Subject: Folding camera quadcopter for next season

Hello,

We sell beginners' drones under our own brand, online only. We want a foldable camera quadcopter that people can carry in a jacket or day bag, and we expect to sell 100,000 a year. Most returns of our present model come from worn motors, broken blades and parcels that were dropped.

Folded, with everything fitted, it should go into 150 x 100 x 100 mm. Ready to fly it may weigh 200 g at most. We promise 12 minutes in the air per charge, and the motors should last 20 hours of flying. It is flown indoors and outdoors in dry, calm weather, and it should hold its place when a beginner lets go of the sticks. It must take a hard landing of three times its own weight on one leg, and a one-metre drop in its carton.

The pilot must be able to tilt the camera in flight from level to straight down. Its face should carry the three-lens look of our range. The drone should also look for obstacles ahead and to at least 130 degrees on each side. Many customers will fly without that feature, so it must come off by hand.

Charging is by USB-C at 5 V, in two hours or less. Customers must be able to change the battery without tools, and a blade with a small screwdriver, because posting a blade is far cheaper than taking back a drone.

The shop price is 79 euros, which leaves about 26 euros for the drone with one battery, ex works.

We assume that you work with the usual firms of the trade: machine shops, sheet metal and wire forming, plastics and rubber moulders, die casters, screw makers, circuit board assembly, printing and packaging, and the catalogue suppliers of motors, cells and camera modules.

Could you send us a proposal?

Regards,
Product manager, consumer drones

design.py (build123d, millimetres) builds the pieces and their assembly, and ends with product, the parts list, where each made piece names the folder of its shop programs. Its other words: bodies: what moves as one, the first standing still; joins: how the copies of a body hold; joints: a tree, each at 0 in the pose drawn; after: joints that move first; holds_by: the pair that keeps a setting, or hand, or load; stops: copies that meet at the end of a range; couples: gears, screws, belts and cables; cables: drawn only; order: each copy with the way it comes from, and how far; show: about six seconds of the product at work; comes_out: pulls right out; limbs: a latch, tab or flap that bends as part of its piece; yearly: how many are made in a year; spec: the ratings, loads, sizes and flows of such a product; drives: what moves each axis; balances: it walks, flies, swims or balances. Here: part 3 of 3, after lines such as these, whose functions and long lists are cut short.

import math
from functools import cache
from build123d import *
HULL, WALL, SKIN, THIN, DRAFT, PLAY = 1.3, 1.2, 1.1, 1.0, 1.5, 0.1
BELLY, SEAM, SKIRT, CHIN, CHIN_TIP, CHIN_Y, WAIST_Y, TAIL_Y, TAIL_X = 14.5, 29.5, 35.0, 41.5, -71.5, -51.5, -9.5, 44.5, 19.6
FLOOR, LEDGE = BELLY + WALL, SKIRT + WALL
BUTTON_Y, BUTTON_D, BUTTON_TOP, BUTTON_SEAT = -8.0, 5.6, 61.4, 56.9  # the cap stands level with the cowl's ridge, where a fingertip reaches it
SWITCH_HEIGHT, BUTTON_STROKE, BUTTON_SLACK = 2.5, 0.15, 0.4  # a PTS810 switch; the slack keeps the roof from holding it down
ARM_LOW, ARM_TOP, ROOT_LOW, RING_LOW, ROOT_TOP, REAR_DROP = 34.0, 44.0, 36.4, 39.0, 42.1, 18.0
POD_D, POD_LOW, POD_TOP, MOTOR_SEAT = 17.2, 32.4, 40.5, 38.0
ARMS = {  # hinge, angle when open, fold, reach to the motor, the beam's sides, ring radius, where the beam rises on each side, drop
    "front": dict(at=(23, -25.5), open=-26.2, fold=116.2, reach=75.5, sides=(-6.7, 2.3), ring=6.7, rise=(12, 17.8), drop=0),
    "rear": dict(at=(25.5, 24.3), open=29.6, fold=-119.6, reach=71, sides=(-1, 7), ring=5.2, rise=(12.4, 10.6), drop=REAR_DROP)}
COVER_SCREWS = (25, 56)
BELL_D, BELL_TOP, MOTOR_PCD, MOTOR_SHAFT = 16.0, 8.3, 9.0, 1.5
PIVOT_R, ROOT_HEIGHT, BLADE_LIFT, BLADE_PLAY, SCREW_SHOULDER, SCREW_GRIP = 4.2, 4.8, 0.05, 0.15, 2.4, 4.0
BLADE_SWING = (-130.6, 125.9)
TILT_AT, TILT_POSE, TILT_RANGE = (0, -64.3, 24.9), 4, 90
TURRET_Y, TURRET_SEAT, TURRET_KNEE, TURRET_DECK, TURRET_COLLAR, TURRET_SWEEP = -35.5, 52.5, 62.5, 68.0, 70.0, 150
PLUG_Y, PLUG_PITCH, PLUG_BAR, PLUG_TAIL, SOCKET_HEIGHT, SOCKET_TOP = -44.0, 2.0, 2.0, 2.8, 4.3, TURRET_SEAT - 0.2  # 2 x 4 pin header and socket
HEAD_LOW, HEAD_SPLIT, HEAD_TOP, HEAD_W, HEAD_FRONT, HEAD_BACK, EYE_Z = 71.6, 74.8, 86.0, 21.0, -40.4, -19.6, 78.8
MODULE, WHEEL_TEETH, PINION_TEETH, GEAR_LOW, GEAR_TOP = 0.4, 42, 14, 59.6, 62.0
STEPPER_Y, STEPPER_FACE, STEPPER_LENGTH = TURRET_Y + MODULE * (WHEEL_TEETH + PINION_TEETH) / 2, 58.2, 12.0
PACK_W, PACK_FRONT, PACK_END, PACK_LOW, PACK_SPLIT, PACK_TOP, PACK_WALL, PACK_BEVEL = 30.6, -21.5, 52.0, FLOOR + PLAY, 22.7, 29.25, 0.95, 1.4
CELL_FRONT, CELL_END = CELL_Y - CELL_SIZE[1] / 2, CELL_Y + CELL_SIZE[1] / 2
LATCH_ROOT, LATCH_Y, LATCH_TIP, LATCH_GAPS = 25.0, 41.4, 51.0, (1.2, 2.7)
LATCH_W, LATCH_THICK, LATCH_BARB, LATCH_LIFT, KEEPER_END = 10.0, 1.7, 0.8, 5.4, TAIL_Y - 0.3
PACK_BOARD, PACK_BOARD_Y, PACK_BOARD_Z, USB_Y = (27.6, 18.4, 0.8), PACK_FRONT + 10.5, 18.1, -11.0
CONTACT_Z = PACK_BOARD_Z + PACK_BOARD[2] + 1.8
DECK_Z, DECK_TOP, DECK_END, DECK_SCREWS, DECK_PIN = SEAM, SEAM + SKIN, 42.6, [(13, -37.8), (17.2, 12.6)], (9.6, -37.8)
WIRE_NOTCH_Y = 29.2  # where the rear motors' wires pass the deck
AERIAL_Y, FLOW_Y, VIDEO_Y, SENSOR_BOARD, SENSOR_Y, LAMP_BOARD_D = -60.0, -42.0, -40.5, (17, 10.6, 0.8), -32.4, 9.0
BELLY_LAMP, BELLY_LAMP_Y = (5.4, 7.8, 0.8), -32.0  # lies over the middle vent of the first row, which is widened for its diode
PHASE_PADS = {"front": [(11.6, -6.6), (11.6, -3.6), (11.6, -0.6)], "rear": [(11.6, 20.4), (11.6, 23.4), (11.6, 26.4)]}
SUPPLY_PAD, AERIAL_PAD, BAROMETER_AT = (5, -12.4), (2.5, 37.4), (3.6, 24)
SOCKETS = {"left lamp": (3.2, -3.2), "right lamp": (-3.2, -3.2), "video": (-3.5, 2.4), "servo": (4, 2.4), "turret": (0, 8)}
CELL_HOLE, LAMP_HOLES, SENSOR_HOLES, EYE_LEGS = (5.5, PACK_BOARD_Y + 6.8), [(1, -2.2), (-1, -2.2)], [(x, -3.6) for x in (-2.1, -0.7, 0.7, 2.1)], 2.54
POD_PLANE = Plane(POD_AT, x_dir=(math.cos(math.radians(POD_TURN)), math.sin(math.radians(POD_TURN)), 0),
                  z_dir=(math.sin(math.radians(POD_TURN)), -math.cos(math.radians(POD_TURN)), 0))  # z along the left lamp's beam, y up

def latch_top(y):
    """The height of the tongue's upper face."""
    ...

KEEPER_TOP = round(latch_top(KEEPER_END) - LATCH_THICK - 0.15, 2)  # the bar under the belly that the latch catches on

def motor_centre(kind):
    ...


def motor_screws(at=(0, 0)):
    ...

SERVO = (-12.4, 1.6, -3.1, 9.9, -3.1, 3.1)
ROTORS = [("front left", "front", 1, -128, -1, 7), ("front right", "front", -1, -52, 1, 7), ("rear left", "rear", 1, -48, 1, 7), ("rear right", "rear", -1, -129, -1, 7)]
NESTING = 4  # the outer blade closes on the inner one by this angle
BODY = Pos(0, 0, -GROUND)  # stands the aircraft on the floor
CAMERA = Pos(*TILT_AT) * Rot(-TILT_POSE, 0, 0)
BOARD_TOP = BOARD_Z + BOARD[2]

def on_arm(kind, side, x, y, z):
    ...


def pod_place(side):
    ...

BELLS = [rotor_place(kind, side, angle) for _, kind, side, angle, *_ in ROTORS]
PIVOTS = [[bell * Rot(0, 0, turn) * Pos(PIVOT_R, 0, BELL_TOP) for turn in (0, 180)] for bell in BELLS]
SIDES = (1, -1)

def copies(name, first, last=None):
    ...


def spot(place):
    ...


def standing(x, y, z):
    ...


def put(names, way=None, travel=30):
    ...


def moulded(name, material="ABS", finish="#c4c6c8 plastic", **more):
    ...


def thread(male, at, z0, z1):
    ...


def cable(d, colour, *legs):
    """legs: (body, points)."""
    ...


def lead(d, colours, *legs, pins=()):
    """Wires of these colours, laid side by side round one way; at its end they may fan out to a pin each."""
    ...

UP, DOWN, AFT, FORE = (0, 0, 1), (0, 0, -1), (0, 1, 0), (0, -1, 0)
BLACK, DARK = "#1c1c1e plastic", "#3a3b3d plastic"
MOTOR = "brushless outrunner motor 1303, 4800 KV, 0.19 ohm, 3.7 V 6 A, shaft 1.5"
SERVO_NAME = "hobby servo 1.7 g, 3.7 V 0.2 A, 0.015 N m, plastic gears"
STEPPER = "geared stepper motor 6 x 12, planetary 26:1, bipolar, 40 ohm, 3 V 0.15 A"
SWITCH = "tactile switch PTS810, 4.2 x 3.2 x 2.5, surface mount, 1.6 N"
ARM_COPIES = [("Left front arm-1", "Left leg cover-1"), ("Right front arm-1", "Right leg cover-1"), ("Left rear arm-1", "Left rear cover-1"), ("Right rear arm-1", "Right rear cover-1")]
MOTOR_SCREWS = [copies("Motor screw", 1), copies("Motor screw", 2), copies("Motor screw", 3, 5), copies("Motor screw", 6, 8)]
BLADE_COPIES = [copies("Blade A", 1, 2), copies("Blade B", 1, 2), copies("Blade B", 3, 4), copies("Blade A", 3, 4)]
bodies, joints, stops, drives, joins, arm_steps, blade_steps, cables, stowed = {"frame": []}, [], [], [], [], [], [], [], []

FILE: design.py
for k, (name, kind, side, angle, spin, splay) in enumerate(ROTORS, 1):
    arm, (arm_copy, cover) = ARMS[kind], ARM_COPIES[k - 1]
    fixed, turning = [f"Motor {part}-{k}" for part in ("base", "stator", "winding")] + copies("Motor bearing", 2 * k - 1, 2 * k), [f"Motor {part}-{k}" for part in ("bell", "magnets", "clip")]
    screws, tips = MOTOR_SCREWS[k - 1], copies("Leg tip", k) * (kind == "front")
    cover_screws = copies("Cover screw", 2 * k - 1, 2 * k) + copies("Leg screw", 2 * k - 1, 2 * k) * (kind == "front")
    bodies[f"{name} arm"] = [arm_copy, cover, *fixed, *screws, *cover_screws, *tips]
    bodies[f"{name} rotor"] = turning + copies("Blade screw", 2 * k - 1, 2 * k)
    # Stowed: the pivots stand across the arm, and both blades point back along it, splayed a little from the body
    along = 90 + side * (arm["open"] - 90)
    turn = (along + 90 - angle + 90) % 180 - 90
    swing = (along + 180 - angle - turn + 180) % 360 - 180
    outward = side * math.copysign(1, arm["fold"])
    stowed.append({f"{name} rotor": round(turn * spin, 1), **{f"{name} blade {n}": round(back + outward * (splay - NESTING * (back * outward < 0)), 1) for n, back in ((1, swing), (2, -swing))}})
    joints.append({"name": f"{name} arm", "type": "hinge", "on": "frame", "moves": f"{name} arm", "at": spot(BODY * on_arm(kind, side, 0, 0, RING_LOW)), "axis": [0, 0, side * math.copysign(1, arm["fold"])],
                   "range": [0, abs(arm["fold"])], "holds_by": [f"Detent leaf-{k}", arm_copy]})
    stops += [{"joint": f"{name} arm", "at": at, "between": [arm_copy, "Upper shell-1" if kind == "front" else "Lower shell-1"]} for at in (0, abs(arm["fold"]))]
    joints.append({"name": f"{name} rotor", "type": "hinge", "on": f"{name} arm", "moves": f"{name} rotor", "at": spot(BODY * BELLS[k - 1]), "axis": [0, 0, spin]})
    drives.append({"joint": f"{name} rotor", "by": [f"Motor base-{k}", f"Motor bell-{k}"], "rated": 0.007, "peak": 0.0115, "speed": 62000})  # at 3.7 A, at 6 A, and with its blades at 3.7 V, where it lifts 0.8 N
    for n, blade in enumerate(BLADE_COPIES[k - 1], 1):
        bodies[f"{name} blade {n}"] = [blade]
        joints.append({"name": f"{name} blade {n}", "type": "hinge", "on": f"{name} rotor", "moves": f"{name} blade {n}", "at": spot(BODY * PIVOTS[k - 1][n - 1]), "axis": [0, 0, 1],
                       "range": [spin * v for v in BLADE_SWING][::spin], "holds_by": "load"})
        stops += [{"joint": f"{name} blade {n}", "at": spin * at, "between": [blade, BLADE_COPIES[k - 1][2 - n]]} for at in BLADE_SWING]
        blade_steps += [put(blade, UP, 10), put(f"Blade screw-{2 * k - 2 + n}", UP, 10)]
    joins += [[tip_copy, cover, "press"] for tip_copy in tips]
    arm_steps += [{"group": name, "steps": [put(arm_copy), put(fixed + turning, UP, 12), put(screws, DOWN, 12), put(cover, DOWN, 10), put(cover_screws, DOWN, 10), *(put(t, DOWN, 8) for t in tips)]}, put("@" + name, UP, 40)]
    # Three phase wires: out of the motor's base, along the channel beside the bosses, round the hub under the ring, and to the board. A loop gives the 10 mm which folding takes;
    # at the rear it lies in the shoulder, behind the bay's wall, and the wires climb over the leaf and through the deck's notch
    (cx, cy), edge = motor_centre(kind), 2.2 if kind == "rear" else -2.5
    for n, colour in enumerate(("red", "black", "white")):
        z, across, pad = ROOT_LOW + 0.42 + 0.82 * n, (n - 1) * math.copysign(1, -edge), PHASE_PADS[kind][n]
        way = [(cx - 5.2, cy + across, MOTOR_SEAT + 1.6), (cx - 5.7, cy + across, MOTOR_SEAT - 0.2), (cx - 8.2, cy + across, 36.2), (cx - 12, cy + across / 2 + edge / 2, z - 0.3),
               *((x, cy + edge, z + 0.3) for x in (COVER_SCREWS[1], 52, 40, 29, COVER_SCREWS[0], 21))]
        if kind == "front":
            way += [(12, -4.4, z), (3, -4.6, z), (-1, -4.7, z)]
            inside = [(17.6, -27.4, z), (13.5, -27.4, z), (9.8, -26, z + 0.6), (8.6, -22, z + 2.4), (10.6, -17, z + 6), (pad[0], pad[1] - 4.4, z + 7.4), (pad[0], pad[1] - 0.5, z + 3), (*pad, BOARD_TOP)]
        else:
            way += [(14, 3.6, z), (8, 2.6, z), (4.2, 3, z), (1, 4.5, z)]
            low, up = z - REAR_DROP, WIRE_NOTCH_Y + 0.95 * (n - 1)
            inside = [(21.9, 27.1, low), (20.9, 24.2, low), (20.9, 21.2, low), (19.2, 19.4, low), (17.5, 21.4, low), (17.5, up - 2.6, low), (18.9, up - 0.4, low - 0.1), (20.4, up, low + 1.2), (20.6, up, 23.6), (20.2, up, 26.6),
                      (18.8, up, 27.9), (17.6, up, 29.2), (17.5, up, 31.4), (17.4, up, 35), (15.6, up - 1.4, 38.4), (12.4, pad[1] + 0.6, 38), (*pad, BOARD_TOP)]
        cables.append(cable(0.8, colour, (f"{name} arm", [spot(on_arm(kind, side, *p)) for p in way]), ("frame", [(side * x, y, z) for x, y, z in inside])))

for k, (name, kind, *_) in enumerate(ROTORS):  # blades are stowed before an arm folds, and the rear arms fold first
    first = {**stowed[k + 2], f"{ROTORS[k + 2][0]} arm": abs(ARMS["rear"]["fold"])} if kind == "front" else {}
    next(j for j in joints if j["name"] == f"{name} arm")["after"] = {**stowed[k], **first}

ALL_STOWED = {joint: value for pose in stowed for joint, value in pose.items()}
fold = lambda kind, share: {f"{name} arm": share * abs(ARMS[kind]["fold"]) for name, which, *_ in ROTORS if which == kind}
spun = lambda turns: {f"{name} rotor": 360 * turns for name, *_ in ROTORS}
in_camera = lambda *points: [spot(CAMERA * Pos(*p)) for p in points]
socket = lambda name: (*SOCKETS[name], BOARD_TOP + 2.9)
TILT_Y, TILT_Z = TILT_AT[1:]
VIDEO_TOP = DECK_TOP + 4.2
tails = lambda z, *columns: [(column * PLUG_PITCH, PLUG_Y + row * PLUG_PITCH / 2, z) for column in columns for row in SIDES]
COILS, SENSOR = ("orange", "blue", "pink", "green"), ("red", "black", "yellow", "white")

# Supply rails
#   VBAT 3.7 V (3.0 to 4.2), 7 A in hover and 18 A at full throttle on a fresh cell: cell, 30 A fuse and protection that opens from 35 A on the battery board, battery socket, contact block,
#     two 18 AWG wires, main board. There a shunt lets the processor hold the four rotors to 24 A.
#   VSW, 0.7 A: VBAT through a switch that the processor closes, for video board, tilt servo and lamps.
#   +3V0, 0.3 A: regulator on the main board, for processor, gyro, barometer, radio and the stepper's bridges, which sleep while the aircraft is off.
#   +3V0_SW, 0.03 A: +3V0 through a switch that closes with VSW, for the turret's sensor, the stepper driver's logic and the shunt's amplifier, so that these don't drain a pack that is left in.
#   VBUS 5 V, 1 A: USB-C inlet in the side of the pack, which is pulled out to be charged in 90 minutes; it feeds the charger only.
# Loads
#   Each rotor: three half bridges for 6 A on the main board, three 28 AWG phase wires through its arm; the position comes from the back voltage.
#   Tilt servo: pulse output and VSW, a three-core lead through the left stub. Lamps: a transistor, a two-core lead each. The belly lamp, 3 V 0.15 A, is lit over dark floors.
#   Turret: an eight-core lead to the roof's socket. Four pins feed the stepper from its driver, and four the sensor board through the spindle.
#   Front and flow cameras: leads to the video board, which takes VSW and a serial line by a four-core lead.
#   The power button wakes the processor; the stop command shuts all bridges, and pulling the pack isolates the aircraft. Firmware and handset are no part of this design.
for side, colour, lamp_socket in zip(SIDES, ("red", "black"), ("left lamp", "right lamp")):
    x, y = side * SUPPLY_PAD[0], SUPPLY_PAD[1]
    cables.append(cable(1.7, colour, ("frame", [(side * 2, PACK_FRONT - 3.2, CONTACT_Z + 3.5), (side * 2, PACK_FRONT - 3.2, 30), (side * 2.6, -24.2, 36), (side * 3.8, -18.8, 41.4), (x, y - 0.7, 38.6), (x, y, BOARD_TOP)])))
    cables.append(cable(1.4, colour, ("battery", [(-side * CELL_HOLE[0], *p) for p in ((CELL_FRONT, 25.2), (CELL_FRONT - 2.2, 25), (CELL_HOLE[1] + 0.2, 22.6), (CELL_HOLE[1], PACK_BOARD_Z + PACK_BOARD[2]))])))
    for n, (hole, wire) in enumerate(zip(LAMP_HOLES, ("red", "black"))):
        x, y, z = socket(lamp_socket)
        cables.append(cable(0.6, wire, ("frame", [*(spot(pod_place(side) * Pos(*hole, depth)) for depth in (-3, -8)), (side * 13, -52, 47 - n), (side * 11, -35, 47.4 - n), (side * 8, -20, 49 - n), (side * 5.6, -8, 46 - n), (x + n - 0.5, y - 0.4, 41), (x + n - 0.5, y, z)])))
cables += [
    cable(1.0, "black", ("camera", in_camera((6, -3.35, 0), (7.5, -1.6, 0.3), (11, -0.6, 0.6))), ("frame", [(14.5, TILT_Y, TILT_Z + 0.6), (17.4, TILT_Y + 3, TILT_Z + 0.6), (16.5, -54, TILT_Z + 0.6), (15.7, -51.1, TILT_Z + 0.6), (13, -50.2, TILT_Z + 0.6),
                                                                                                    (10.9, -48.2, 25.8), (11, -45.2, 26.8), (12.2, -44.2, 29.6), (12.2, -44.4, 33), (10.8, -46, 36.6), (7.5, -47.4, 37.4), (5, -47.6, VIDEO_TOP)])),
    *lead(0.45, ("brown", "red", "orange"), ("camera", in_camera((SERVO[1], 0, -0.6), (6, 0, -0.6), (11, 0, -0.6))), ("frame", [(14.5, TILT_Y, TILT_Z - 0.6), (17.4, TILT_Y + 3, TILT_Z - 0.6), (16.5, -54, TILT_Z - 0.6), (15.7, -51.1, TILT_Z - 0.6), (13, -50.2, TILT_Z - 0.6),
                                                                                                     (10.9, -48.2, 24.2), (11, -44.4, 24.8), (12.6, -42.4, 28), (12.4, -42.2, 34), (9, -36, 41), (6.6, -22, 44.6), (7.6, -8, 43.4), (5, 1.4, 42.4), socket("servo")])),
    cable(0.8, "orange", ("frame", [(-4.3, FLOW_Y, FLOOR + 3.6), (-9, FLOW_Y - 1, 21), (-12.2, -43.4, 26), (-12.2, -43.8, 32), (-10.6, -46, 36.4), (-7.4, -47.4, 37), (-5, -47.6, VIDEO_TOP)])),
    *lead(0.5, ("red", "black", "green", "white"), ("frame", [(0, VIDEO_Y + 7.4, VIDEO_TOP), (-2.6, VIDEO_Y + 9, 39.5), (-6.6, -24, 44), (-7.6, -8, 43.4), (-4.6, 1.4, 42.4), socket("video")])),
    *lead(0.45, COILS + SENSOR, ("frame", [socket("turret"), (-0.4, 7, 44), (-2.8, 1, 49), (-4.6, -8, 49), (-2.2, -15, 45.2), (-0.4, -19.5, 43), (0, -26, 42.8), (0, -34, 42), (0, -41, 41.6)]), pins=tails(SOCKET_TOP - SOCKET_HEIGHT - PLUG_TAIL, 1.5, 0.5, -0.5, -1.5)),
    *lead(0.45, COILS, ("frame", [(3.6, STEPPER_Y, 47.5), (3.7, STEPPER_Y, 52), (4.9, STEPPER_Y - 0.2, 54.7), (6.2, STEPPER_Y - 4, 55.4), (5.8, -35, 56), (3, -40, 56.7)]), pins=tails(56.8, 1.5, 0.5)),
    # The sensor's lead is soldered to the plug first and fed up through the spindle; 40 mm of it, laid round the two diodes, let the board be soldered outside the head
    *lead(0.5, SENSOR, ("turret", [(0, SENSOR_Y, EYE_Z - 3.6), (-1.8, -34.6, 75.2), (-5.2, -36, 76.4), (-5.6, -36.2, 80.6), (-2.6, -36.2, 82.8), (2.6, -36.2, 82.8), (5.6, -36.4, 80.4), (5.2, -36.8, 76.2), (2.2, -36.4, 74.6), (0.2, TURRET_Y - 0.1, 73), (0, TURRET_Y, 69), (0, TURRET_Y, 62)]), ("frame", [(0, TURRET_Y, 58.4), (-0.8, TURRET_Y - 2, 56.2), (-2, -40.2, 56.7)]), pins=tails(56.8, -0.5, -1.5)),
    cable(0.6, "white", ("frame", [(*AERIAL_PAD, BOARD_TOP), (*AERIAL_PAD, 38), (2, 34, 42), (0, 24, 46), (0, 12, 49)])),  # aerial of the control link
    # The belly lamp's lead rises between the two supply wires through the deck's opening
    *(cable(0.6, colour, ("frame", [(side * 0.8, BELLY_LAMP_Y + 2.4, FLOOR + BELLY_LAMP[2]), (side * 0.8, BELLY_LAMP_Y + 2.6, 20), (side * 0.6, -28, 25), (side * 0.5, -27, 30), (side * 0.5, -25, 35.4), (side * 0.5, -20.5, 38.6), (side * 0.5, -15.4, 38), (side * 0.6, -13.4, BOARD_TOP)])) for side, colour in zip(SIDES, ("red", "black"))),
    cable(0.8, "grey", ("frame", [(-9, VIDEO_Y, DECK_TOP + 1.8), (-9, VIDEO_Y, 38), (-8, -45, 44), (-5, -53, 46.4), (-1, -58.4, 45.4), (0, AERIAL_Y, CHIN + HULL + 0.4)])),  # to the Wi-Fi aerial
]

product = {
    "name": "Folding camera quadcopter",
    "yearly": 100000,
    "balances": True,
    "pieces": {
        **moulded("Lower shell"), **moulded("Upper shell"), **moulded("Deck"), **moulded("Grille", finish=BLACK), **moulded("Pod lens", "PC", "#24262a plastic"),
        **moulded("Left shoulder insert", finish=DARK), **moulded("Right shoulder insert", finish=DARK), **moulded("Power button"),
        **{name: entry for pair_of_copies in ARM_COPIES for copy in pair_of_copies for name, entry in moulded(copy[:-2]).items()},
        **moulded("Leg tip", "TPE", "black rubber"), **moulded("Detent leaf", "acetal (POM)", "white plastic", flexible=True),
        **moulded("Blade A", "PA6-GF30", "#55575a plastic"), **moulded("Blade B", "PA6-GF30", "#55575a plastic"),
        **moulded("Left cheek"), **moulded("Right cheek"), **moulded("Camera front"), **moulded("Camera rear"), **moulded("Faceplate", finish=BLACK), **moulded("Dummy lens", "acrylic", "#39465a plastic"),
        **moulded("Turret base", finish=DARK), **moulded("Turret floor", finish=DARK), **moulded("Turret tray", finish=DARK, set=True), **moulded("Turret cap", finish=DARK), **moulded("Turret window", "PC", "#0e0e10 plastic"),
        **moulded("Turret wheel", "acetal (POM)", "white plastic"), **moulded("Turret pinion", "PA6", "white plastic"), **moulded("Battery tray"), **moulded("Battery lid", set=True),
        **moulded("Blade screw", "cold-heading steel C10C", "nickel", threads=[thread(True, (0, 0), 0, -1.6)]),
        **moulded("Main board", "FR4", "blue"), **moulded("Battery board", "FR4", "green"), **moulded("Sensor board", "FR4", "green"), **moulded("Lamp board", "FR4", "white"), **moulded("Belly lamp board", "FR4", "white"),
        "Motor base": {"bought": MOTOR, "material": "aluminium", "finish": "black anodised", "grams": 0.8, "threads": [thread(False, at, 0, 2.3) for at in motor_screws()]},
        "Motor stator": {"bought": MOTOR, "material": "silicon steel", "finish": "#4f7a45 paint", "grams": 1.3},
        "Motor winding": {"bought": MOTOR, "material": "copper", "finish": "copper", "grams": 0.8},
        "Motor bearing": {"bought": MOTOR, "material": "bearing steel", "finish": "steel", "grams": 0.12},
        "Motor bell": {"bought": MOTOR, "material": "steel", "finish": "chrome", "grams": 3.0, "threads": [thread(False, (way * PIVOT_R, 0), BELL_TOP, BELL_TOP - 1.6) for way in SIDES]},
        "Motor magnets": {"bought": MOTOR, "material": "neodymium magnet", "finish": "nickel", "grams": 0.8},
        "Motor clip": {"bought": MOTOR, "material": "spring steel", "finish": "blackened steel", "grams": 0.01},
        "Tilt servo": {"bought": SERVO_NAME, "material": "nylon", "finish": BLACK, "grams": 1.6},
        "Tilt servo output": {"bought": SERVO_NAME, "material": "nylon", "finish": "white plastic", "grams": 0.1},
        "Turret stepper": {"bought": STEPPER, "material": "steel", "finish": "steel", "grams": 1.5},
        "Turret stepper shaft": {"bought": STEPPER, "material": "steel", "finish": "steel", "grams": 0.1},
        "Power switch": {"bought": SWITCH, "material": "nylon", "finish": "steel", "grams": 0.05},
        "Power switch plunger": {"bought": SWITCH, "material": "nylon", "finish": BLACK, "grams": 0.01},
        "Camera module": {"bought": "camera module 720p, 8.5 x 8.5, 2.8 V 0.2 W", "material": "plastic and glass", "finish": "#20242c plastic", "grams": 0.8},
        "Flow camera": {"bought": "optical flow camera module 8.6 x 8.6, 2.8 V 0.1 W", "material": "plastic and glass", "finish": BLACK, "grams": 0.6},
        "Video board": {"bought": "Wi-Fi video module 21 x 18 for two cameras, 3.7 V 1 W", "material": "FR4", "finish": "green", "grams": 2.6},
        "Wi-Fi aerial": {"bought": "flexible dipole antenna 2.4 GHz, 24 x 6, with coaxial lead", "material": "polyimide and copper", "finish": BLACK, "grams": 0.2},
        "Infrared emitter": {"bought": "infrared LED 3 mm, 940 nm, 1.3 V 100 mA", "material": "epoxy", "finish": "#c8ccd2 plastic", "grams": 0.1},
        "Infrared receiver": {"bought": "infrared photodiode 3 mm, 940 nm", "material": "epoxy", "finish": "#c8ccd2 plastic", "grams": 0.1},
        "Emitter sleeve": {"bought": "heat-shrink sleeve 3.2 x 7, black", "material": "polyolefin", "finish": BLACK, "grams": 0.01},
        "Barometer foam": {"bought": "open-cell foam cap 5.6 x 5.6 x 3.5, self-adhesive", "material": "foam", "finish": "black foam", "grams": 0.01},
        "Cell": {"bought": "lithium polymer pouch cell 102850, 3.7 V, 1500 mAh, 20 C", "material": "lithium polymer", "finish": "aluminium", "grams": 29},
        "Contact block": {"bought": "battery blade connector, 2 poles, 4 mm pitch, 25 A", "material": "nylon and brass", "finish": BLACK, "grams": 0.7},
        "Battery socket": {"bought": "battery blade socket, 2 poles, 4 mm pitch, 25 A", "material": "nylon and phosphor bronze", "finish": BLACK, "grams": 0.4},
        "Turret plug": {"bought": "pin header connector 2x4, 2 mm pitch, straight", "material": "nylon and brass", "finish": BLACK, "grams": 0.23},
        "Turret socket": {"bought": "pin socket connector 2x4, 2 mm pitch, 4.3 mm high", "material": "nylon and phosphor bronze", "finish": BLACK, "grams": 0.19},
        "Hinge washer": {"bought": "silicone washer 5.6 x 7.8 x 1.2, 40 Shore A", "material": "silicone", "finish": "black rubber", "grams": 0.03},
        "Shell screw": {"bought": "TAPPING 1.7x6"},
        "Motor screw": {"bought": "ISO7045 M1.6x3"},
        "Leg screw": {"bought": "ISO7045 M1.6x6"},
        **{f"{place} screw": {"bought": "TAPPING 1.4x4"} for place in ("Deck", "Board", "Cover", "Cheek", "Camera", "Turret", "Ear")},
    },
    "bodies": {
        **bodies,
        "camera": ["Camera front-1", "Camera rear-1", "Faceplate-1", *copies("Dummy lens", 1, 2), "Camera module-1", "Tilt servo-1", *copies("Camera screw", 1, 2)],
        "turret": ["Turret tray-1", "Turret cap-1", "Turret window-1", "Turret wheel-1", "Sensor board-1", "Infrared emitter-1", "Infrared receiver-1", "Emitter sleeve-1", *copies("Ear screw", 1, 2)],
        "turret pinion": ["Turret pinion-1", "Turret stepper shaft-1"],
        "battery": ["Battery tray-1", "Battery lid-1", "Cell-1", "Battery board-1", "Battery socket-1"],
        "button": ["Power button-1", "Power switch plunger-1"],  # the button only stands on the plunger, and has its slack alone
    },
    "joins": [
        *joins,
        *([copy, "Upper shell-1", "glue"] for copy in ("Grille-1", *copies("Pod lens", 1, 2), "Left shoulder insert-1", "Right shoulder insert-1")),
        *([f"Lamp board-{k}", f"Pod lens-{k}", "glue"] for k in (1, 2)),
        ["Power button-1", "Upper shell-1", "snap"],  # and still slides
        ["Power switch-1", "Main board-1", "solder"], ["Barometer foam-1", "Main board-1", "glue"], ["Video board-1", "Deck-1", "glue"], *([copy, "Lower shell-1", "glue"] for copy in ("Flow camera-1", "Belly lamp board-1", "Contact block-1", "Wi-Fi aerial-1")),
        # The battery case is welded by ultrasound, and the cell is taped to its whole floor
        ["Battery lid-1", "Battery tray-1", "weld"], ["Battery socket-1", "Battery board-1", "solder"], ["Cell-1", "Battery tray-1", "glue"], ["Battery board-1", "Battery tray-1", "glue"],
        ["Faceplate-1", "Camera front-1", "glue"], *([copy, "Camera front-1", "glue"] for copy in (*copies("Dummy lens", 1, 2), "Camera module-1")), ["Tilt servo-1", "Camera rear-1", "glue"],
        ["Tilt servo output-1", "Right cheek-1", "press"],
        ["Turret base-1", "Upper shell-1", "snap"], ["Turret stepper-1", "Turret floor-1", "glue"], ["Turret pinion-1", "Turret stepper shaft-1", "press"], ["Turret tray-1", "Turret wheel-1", "stake"],
        ["Turret plug-1", "Turret floor-1", "glue"], ["Turret socket-1", "Upper shell-1", "glue"],
        ["Turret window-1", "Turret tray-1", "glue"], ["Sensor board-1", "Turret tray-1", "glue"], ["Infrared emitter-1", "Sensor board-1", "solder"], ["Infrared receiver-1", "Sensor board-1", "solder"],
        ["Emitter sleeve-1", "Infrared emitter-1", "press"],  # shrunk on
    ],
    "joints": [
        *joints,
        {"name": "camera tilt", "type": "hinge", "on": "frame", "moves": "camera", "at": standing(*TILT_AT), "axis": [1, 0, 0], "range": [0, TILT_POSE + TILT_RANGE]},
        {"name": "turret", "type": "hinge", "on": "frame", "moves": "turret", "at": standing(0, TURRET_Y, TURRET_COLLAR), "axis": [0, 0, 1], "range": [-TURRET_SWEEP, TURRET_SWEEP]},
        {"name": "turret pinion", "type": "hinge", "on": "frame", "moves": "turret pinion", "at": standing(0, STEPPER_Y, GEAR_LOW), "axis": [0, 0, 1]},
        {"name": "power button", "type": "slide", "on": "frame", "moves": "button", "at": standing(0, BUTTON_Y, BUTTON_TOP), "axis": [0, 0, -1], "range": [-BUTTON_SLACK, BUTTON_STROKE], "holds_by": ["Power switch plunger-1", "Power switch-1"]},
        {"name": "battery", "type": "slide", "on": "frame", "moves": "battery", "at": standing(0, TAIL_Y, PACK_SPLIT), "axis": [0, 1, 0], "range": [0, TAIL_Y - PACK_FRONT], "comes_out": True,
         "after": {"battery latch": LATCH_LIFT}, "holds_by": ["Battery tray-1", "Lower shell-1"]},
    ],
    "limbs": [{"name": "battery latch", "of": "Battery tray-1", "box": [[-LATCH_W / 2 - 0.5, LATCH_ROOT, KEEPER_TOP - 2], [LATCH_W / 2 + 0.5, LATCH_TIP + 0.5, latch_top(LATCH_ROOT) + 0.3]],
               "at": standing(0, LATCH_ROOT, latch_top(LATCH_ROOT) - LATCH_THICK / 2), "axis": [1, 0, 0], "range": [0, LATCH_LIFT]}],
    "stops": [*stops, *({"joint": "turret", "at": way * TURRET_SWEEP, "between": ["Turret wheel-1", "Turret floor-1"]} for way in SIDES),
              {"joint": "battery", "at": 0, "between": ["Battery tray-1", "Lower shell-1"]}, {"joint": "power button", "at": -BUTTON_SLACK, "between": ["Power button-1", "Upper shell-1"]}, {"joint": "power button", "at": BUTTON_STROKE, "between": ["Power switch plunger-1", "Power switch-1"]}],
    "couples": [{"follows": "turret pinion", "drive": "turret", "ratio": -WHEEL_TEETH / PINION_TEETH, "between": ["Turret pinion-1", "Turret wheel-1"]}],
    "drives": [
        *drives,
        {"joint": "camera tilt", "by": ["Tilt servo output-1", "Tilt servo-1"], "rated": 0.008, "peak": 0.015, "speed": 60},
        {"joint": "turret", "by": ["Turret stepper-1", "Turret stepper shaft-1"], "rated": 0.004, "peak": 0.007, "speed": 180},
    ],
    "cables": cables,
    "order": [
        put("Lower shell-1"), put("Flow camera-1", UP, 35), put("Belly lamp board-1", UP, 35), put("Contact block-1", UP, 35), put(copies("Detent leaf", 3, 4), UP, 20),
        {"group": "camera", "steps": [put("Camera rear-1"), put(["Tilt servo-1", "Tilt servo output-1"], (0, -1, math.tan(math.radians(TILT_POSE))), 20),
                                      {"group": "camera face", "steps": [put("Camera front-1"), put("Camera module-1", (0, 1, -math.tan(math.radians(TILT_POSE))), 15), put("Faceplate-1", FORE, 5), put(copies("Dummy lens", 1, 2), FORE, 5)]},
                                      put("@camera face", (0, -1, math.tan(math.radians(TILT_POSE))), 15), put(copies("Camera screw", 1, 2), (0, 1, -math.tan(math.radians(TILT_POSE))), 18)]},
        # The leads are laid into the left cheek's open slit and groove, and their plugs go through the front wall's window before the head follows
        {"group": "camera with cheeks", "steps": [put("@camera"), put("Left cheek-1", (1, 0, 0), 20), put("Right cheek-1", (-1, 0, 0), 20)]},
        put("@camera with cheeks", FORE, 30), put(copies("Cheek screw", 1, 2), (1, 0, 0), 15), put(copies("Cheek screw", 3, 4), (-1, 0, 0), 15),
        put("Deck-1", UP, 25), put(copies("Deck screw", 1, 4), UP, 20), put(copies("Detent leaf", 1, 2), UP, 10), put("Video board-1", UP, 20), put("Wi-Fi aerial-1", UP, 10),
        {"group": "main board", "steps": [put("Main board-1"), put(["Power switch-1", "Power switch plunger-1"], UP, 5), put("Barometer foam-1", UP, 5)]},
        put("@main board", UP, 15), put(copies("Board screw", 1, 4), UP, 15),
        put(copies("Hinge washer", 1, 4), UP, 15), *arm_steps,
        *(step for k, side in enumerate(SIDES, 1) for step in [{"group": f"lamp {k}", "steps": [put(f"Pod lens-{k}"), put(f"Lamp board-{k}", (-side * POD_PLANE.z_dir.X, -POD_PLANE.z_dir.Y, 0), 5)]}]),
        {"group": "top", "steps": [put("Upper shell-1"), put("Grille-1", FORE, 10), *(put(f"@lamp {k}", (side * POD_PLANE.z_dir.X, POD_PLANE.z_dir.Y, 0), 10) for k, side in enumerate(SIDES, 1)),
                                   put(["Left shoulder insert-1", "Right shoulder insert-1"], UP, 35), put("Turret socket-1", UP, 20), put("Power button-1", UP, 30)]},
        put("@top", UP, 40), put(copies("Shell screw", 1, 6), DOWN, 45),
        {"group": "sensor", "steps": [put("Sensor board-1"), put("Infrared emitter-1", FORE, 5), put("Emitter sleeve-1", FORE, 10), put("Infrared receiver-1", FORE, 10)]},
        {"group": "head", "steps": [put("Turret tray-1"), put("Turret window-1", UP, 10)]},
        {"group": "turret drive", "steps": [put("Turret floor-1"), put(["Turret stepper-1", "Turret stepper shaft-1"], DOWN, 15), put("Turret pinion-1", UP, 6), put("Turret plug-1", DOWN, 12)]},
        {"group": "turret", "steps": [put("Turret base-1"), put("@head", UP, 15), put("Turret wheel-1", DOWN, 12), put("@turret drive", DOWN, 14), put(copies("Turret screw", 1, 4), DOWN, 15),
                                      {"put": ["@sensor"], "path": [[0, 3, 0], [0, 0, 15]]}, put("Turret cap-1", UP, 15), put(copies("Ear screw", 1, 2), UP, 15)]},
        put("@turret", UP, 20),
        *blade_steps,
        {"group": "battery board", "steps": [put("Battery board-1"), put("Battery socket-1", UP, 5)]},
        {"group": "battery", "steps": [put("Battery tray-1"), put("@battery board", UP, 10), put("Cell-1", UP, 10), put("Battery lid-1", UP, 12)]},
        put("@battery", AFT, 75),
    ],
    "show": [
        {"move": {**ALL_STOWED}, "seconds": 0.4}, {"move": fold("rear", 1), "seconds": 0.5}, {"move": fold("front", 1), "seconds": 0.5},
        {"move": fold("front", 0), "seconds": 0.5}, {"move": fold("rear", 0), "seconds": 0.5}, {"move": dict.fromkeys(ALL_STOWED, 0), "seconds": 0.4},
        {"move": {**spun(3), "turret": TURRET_SWEEP, "camera tilt": 45}, "light": True, "seconds": 1, "steady": True},
        {"move": {**spun(8), "turret": -TURRET_SWEEP, "camera tilt": TILT_POSE + TILT_RANGE}, "seconds": 1.6, "steady": True},
        {"move": {**spun(12), "turret": 0, "camera tilt": 0}, "seconds": 1.4, "steady": True},
    ],
    "spec": {"grams": 165, "volts": 3.7, "watts": 26.6, "run_hours": 0.2,
             # Full thrust at a front and a rear rotor, and a hard landing at three times the weight on one leg
             "loads": [*({"on": copy, "newtons": 0.8, "way": list(UP)} for copy in ("Motor bell-1", "Motor bell-3")), {"on": "Leg tip-1", "newtons": 5, "way": list(UP)}]},
}
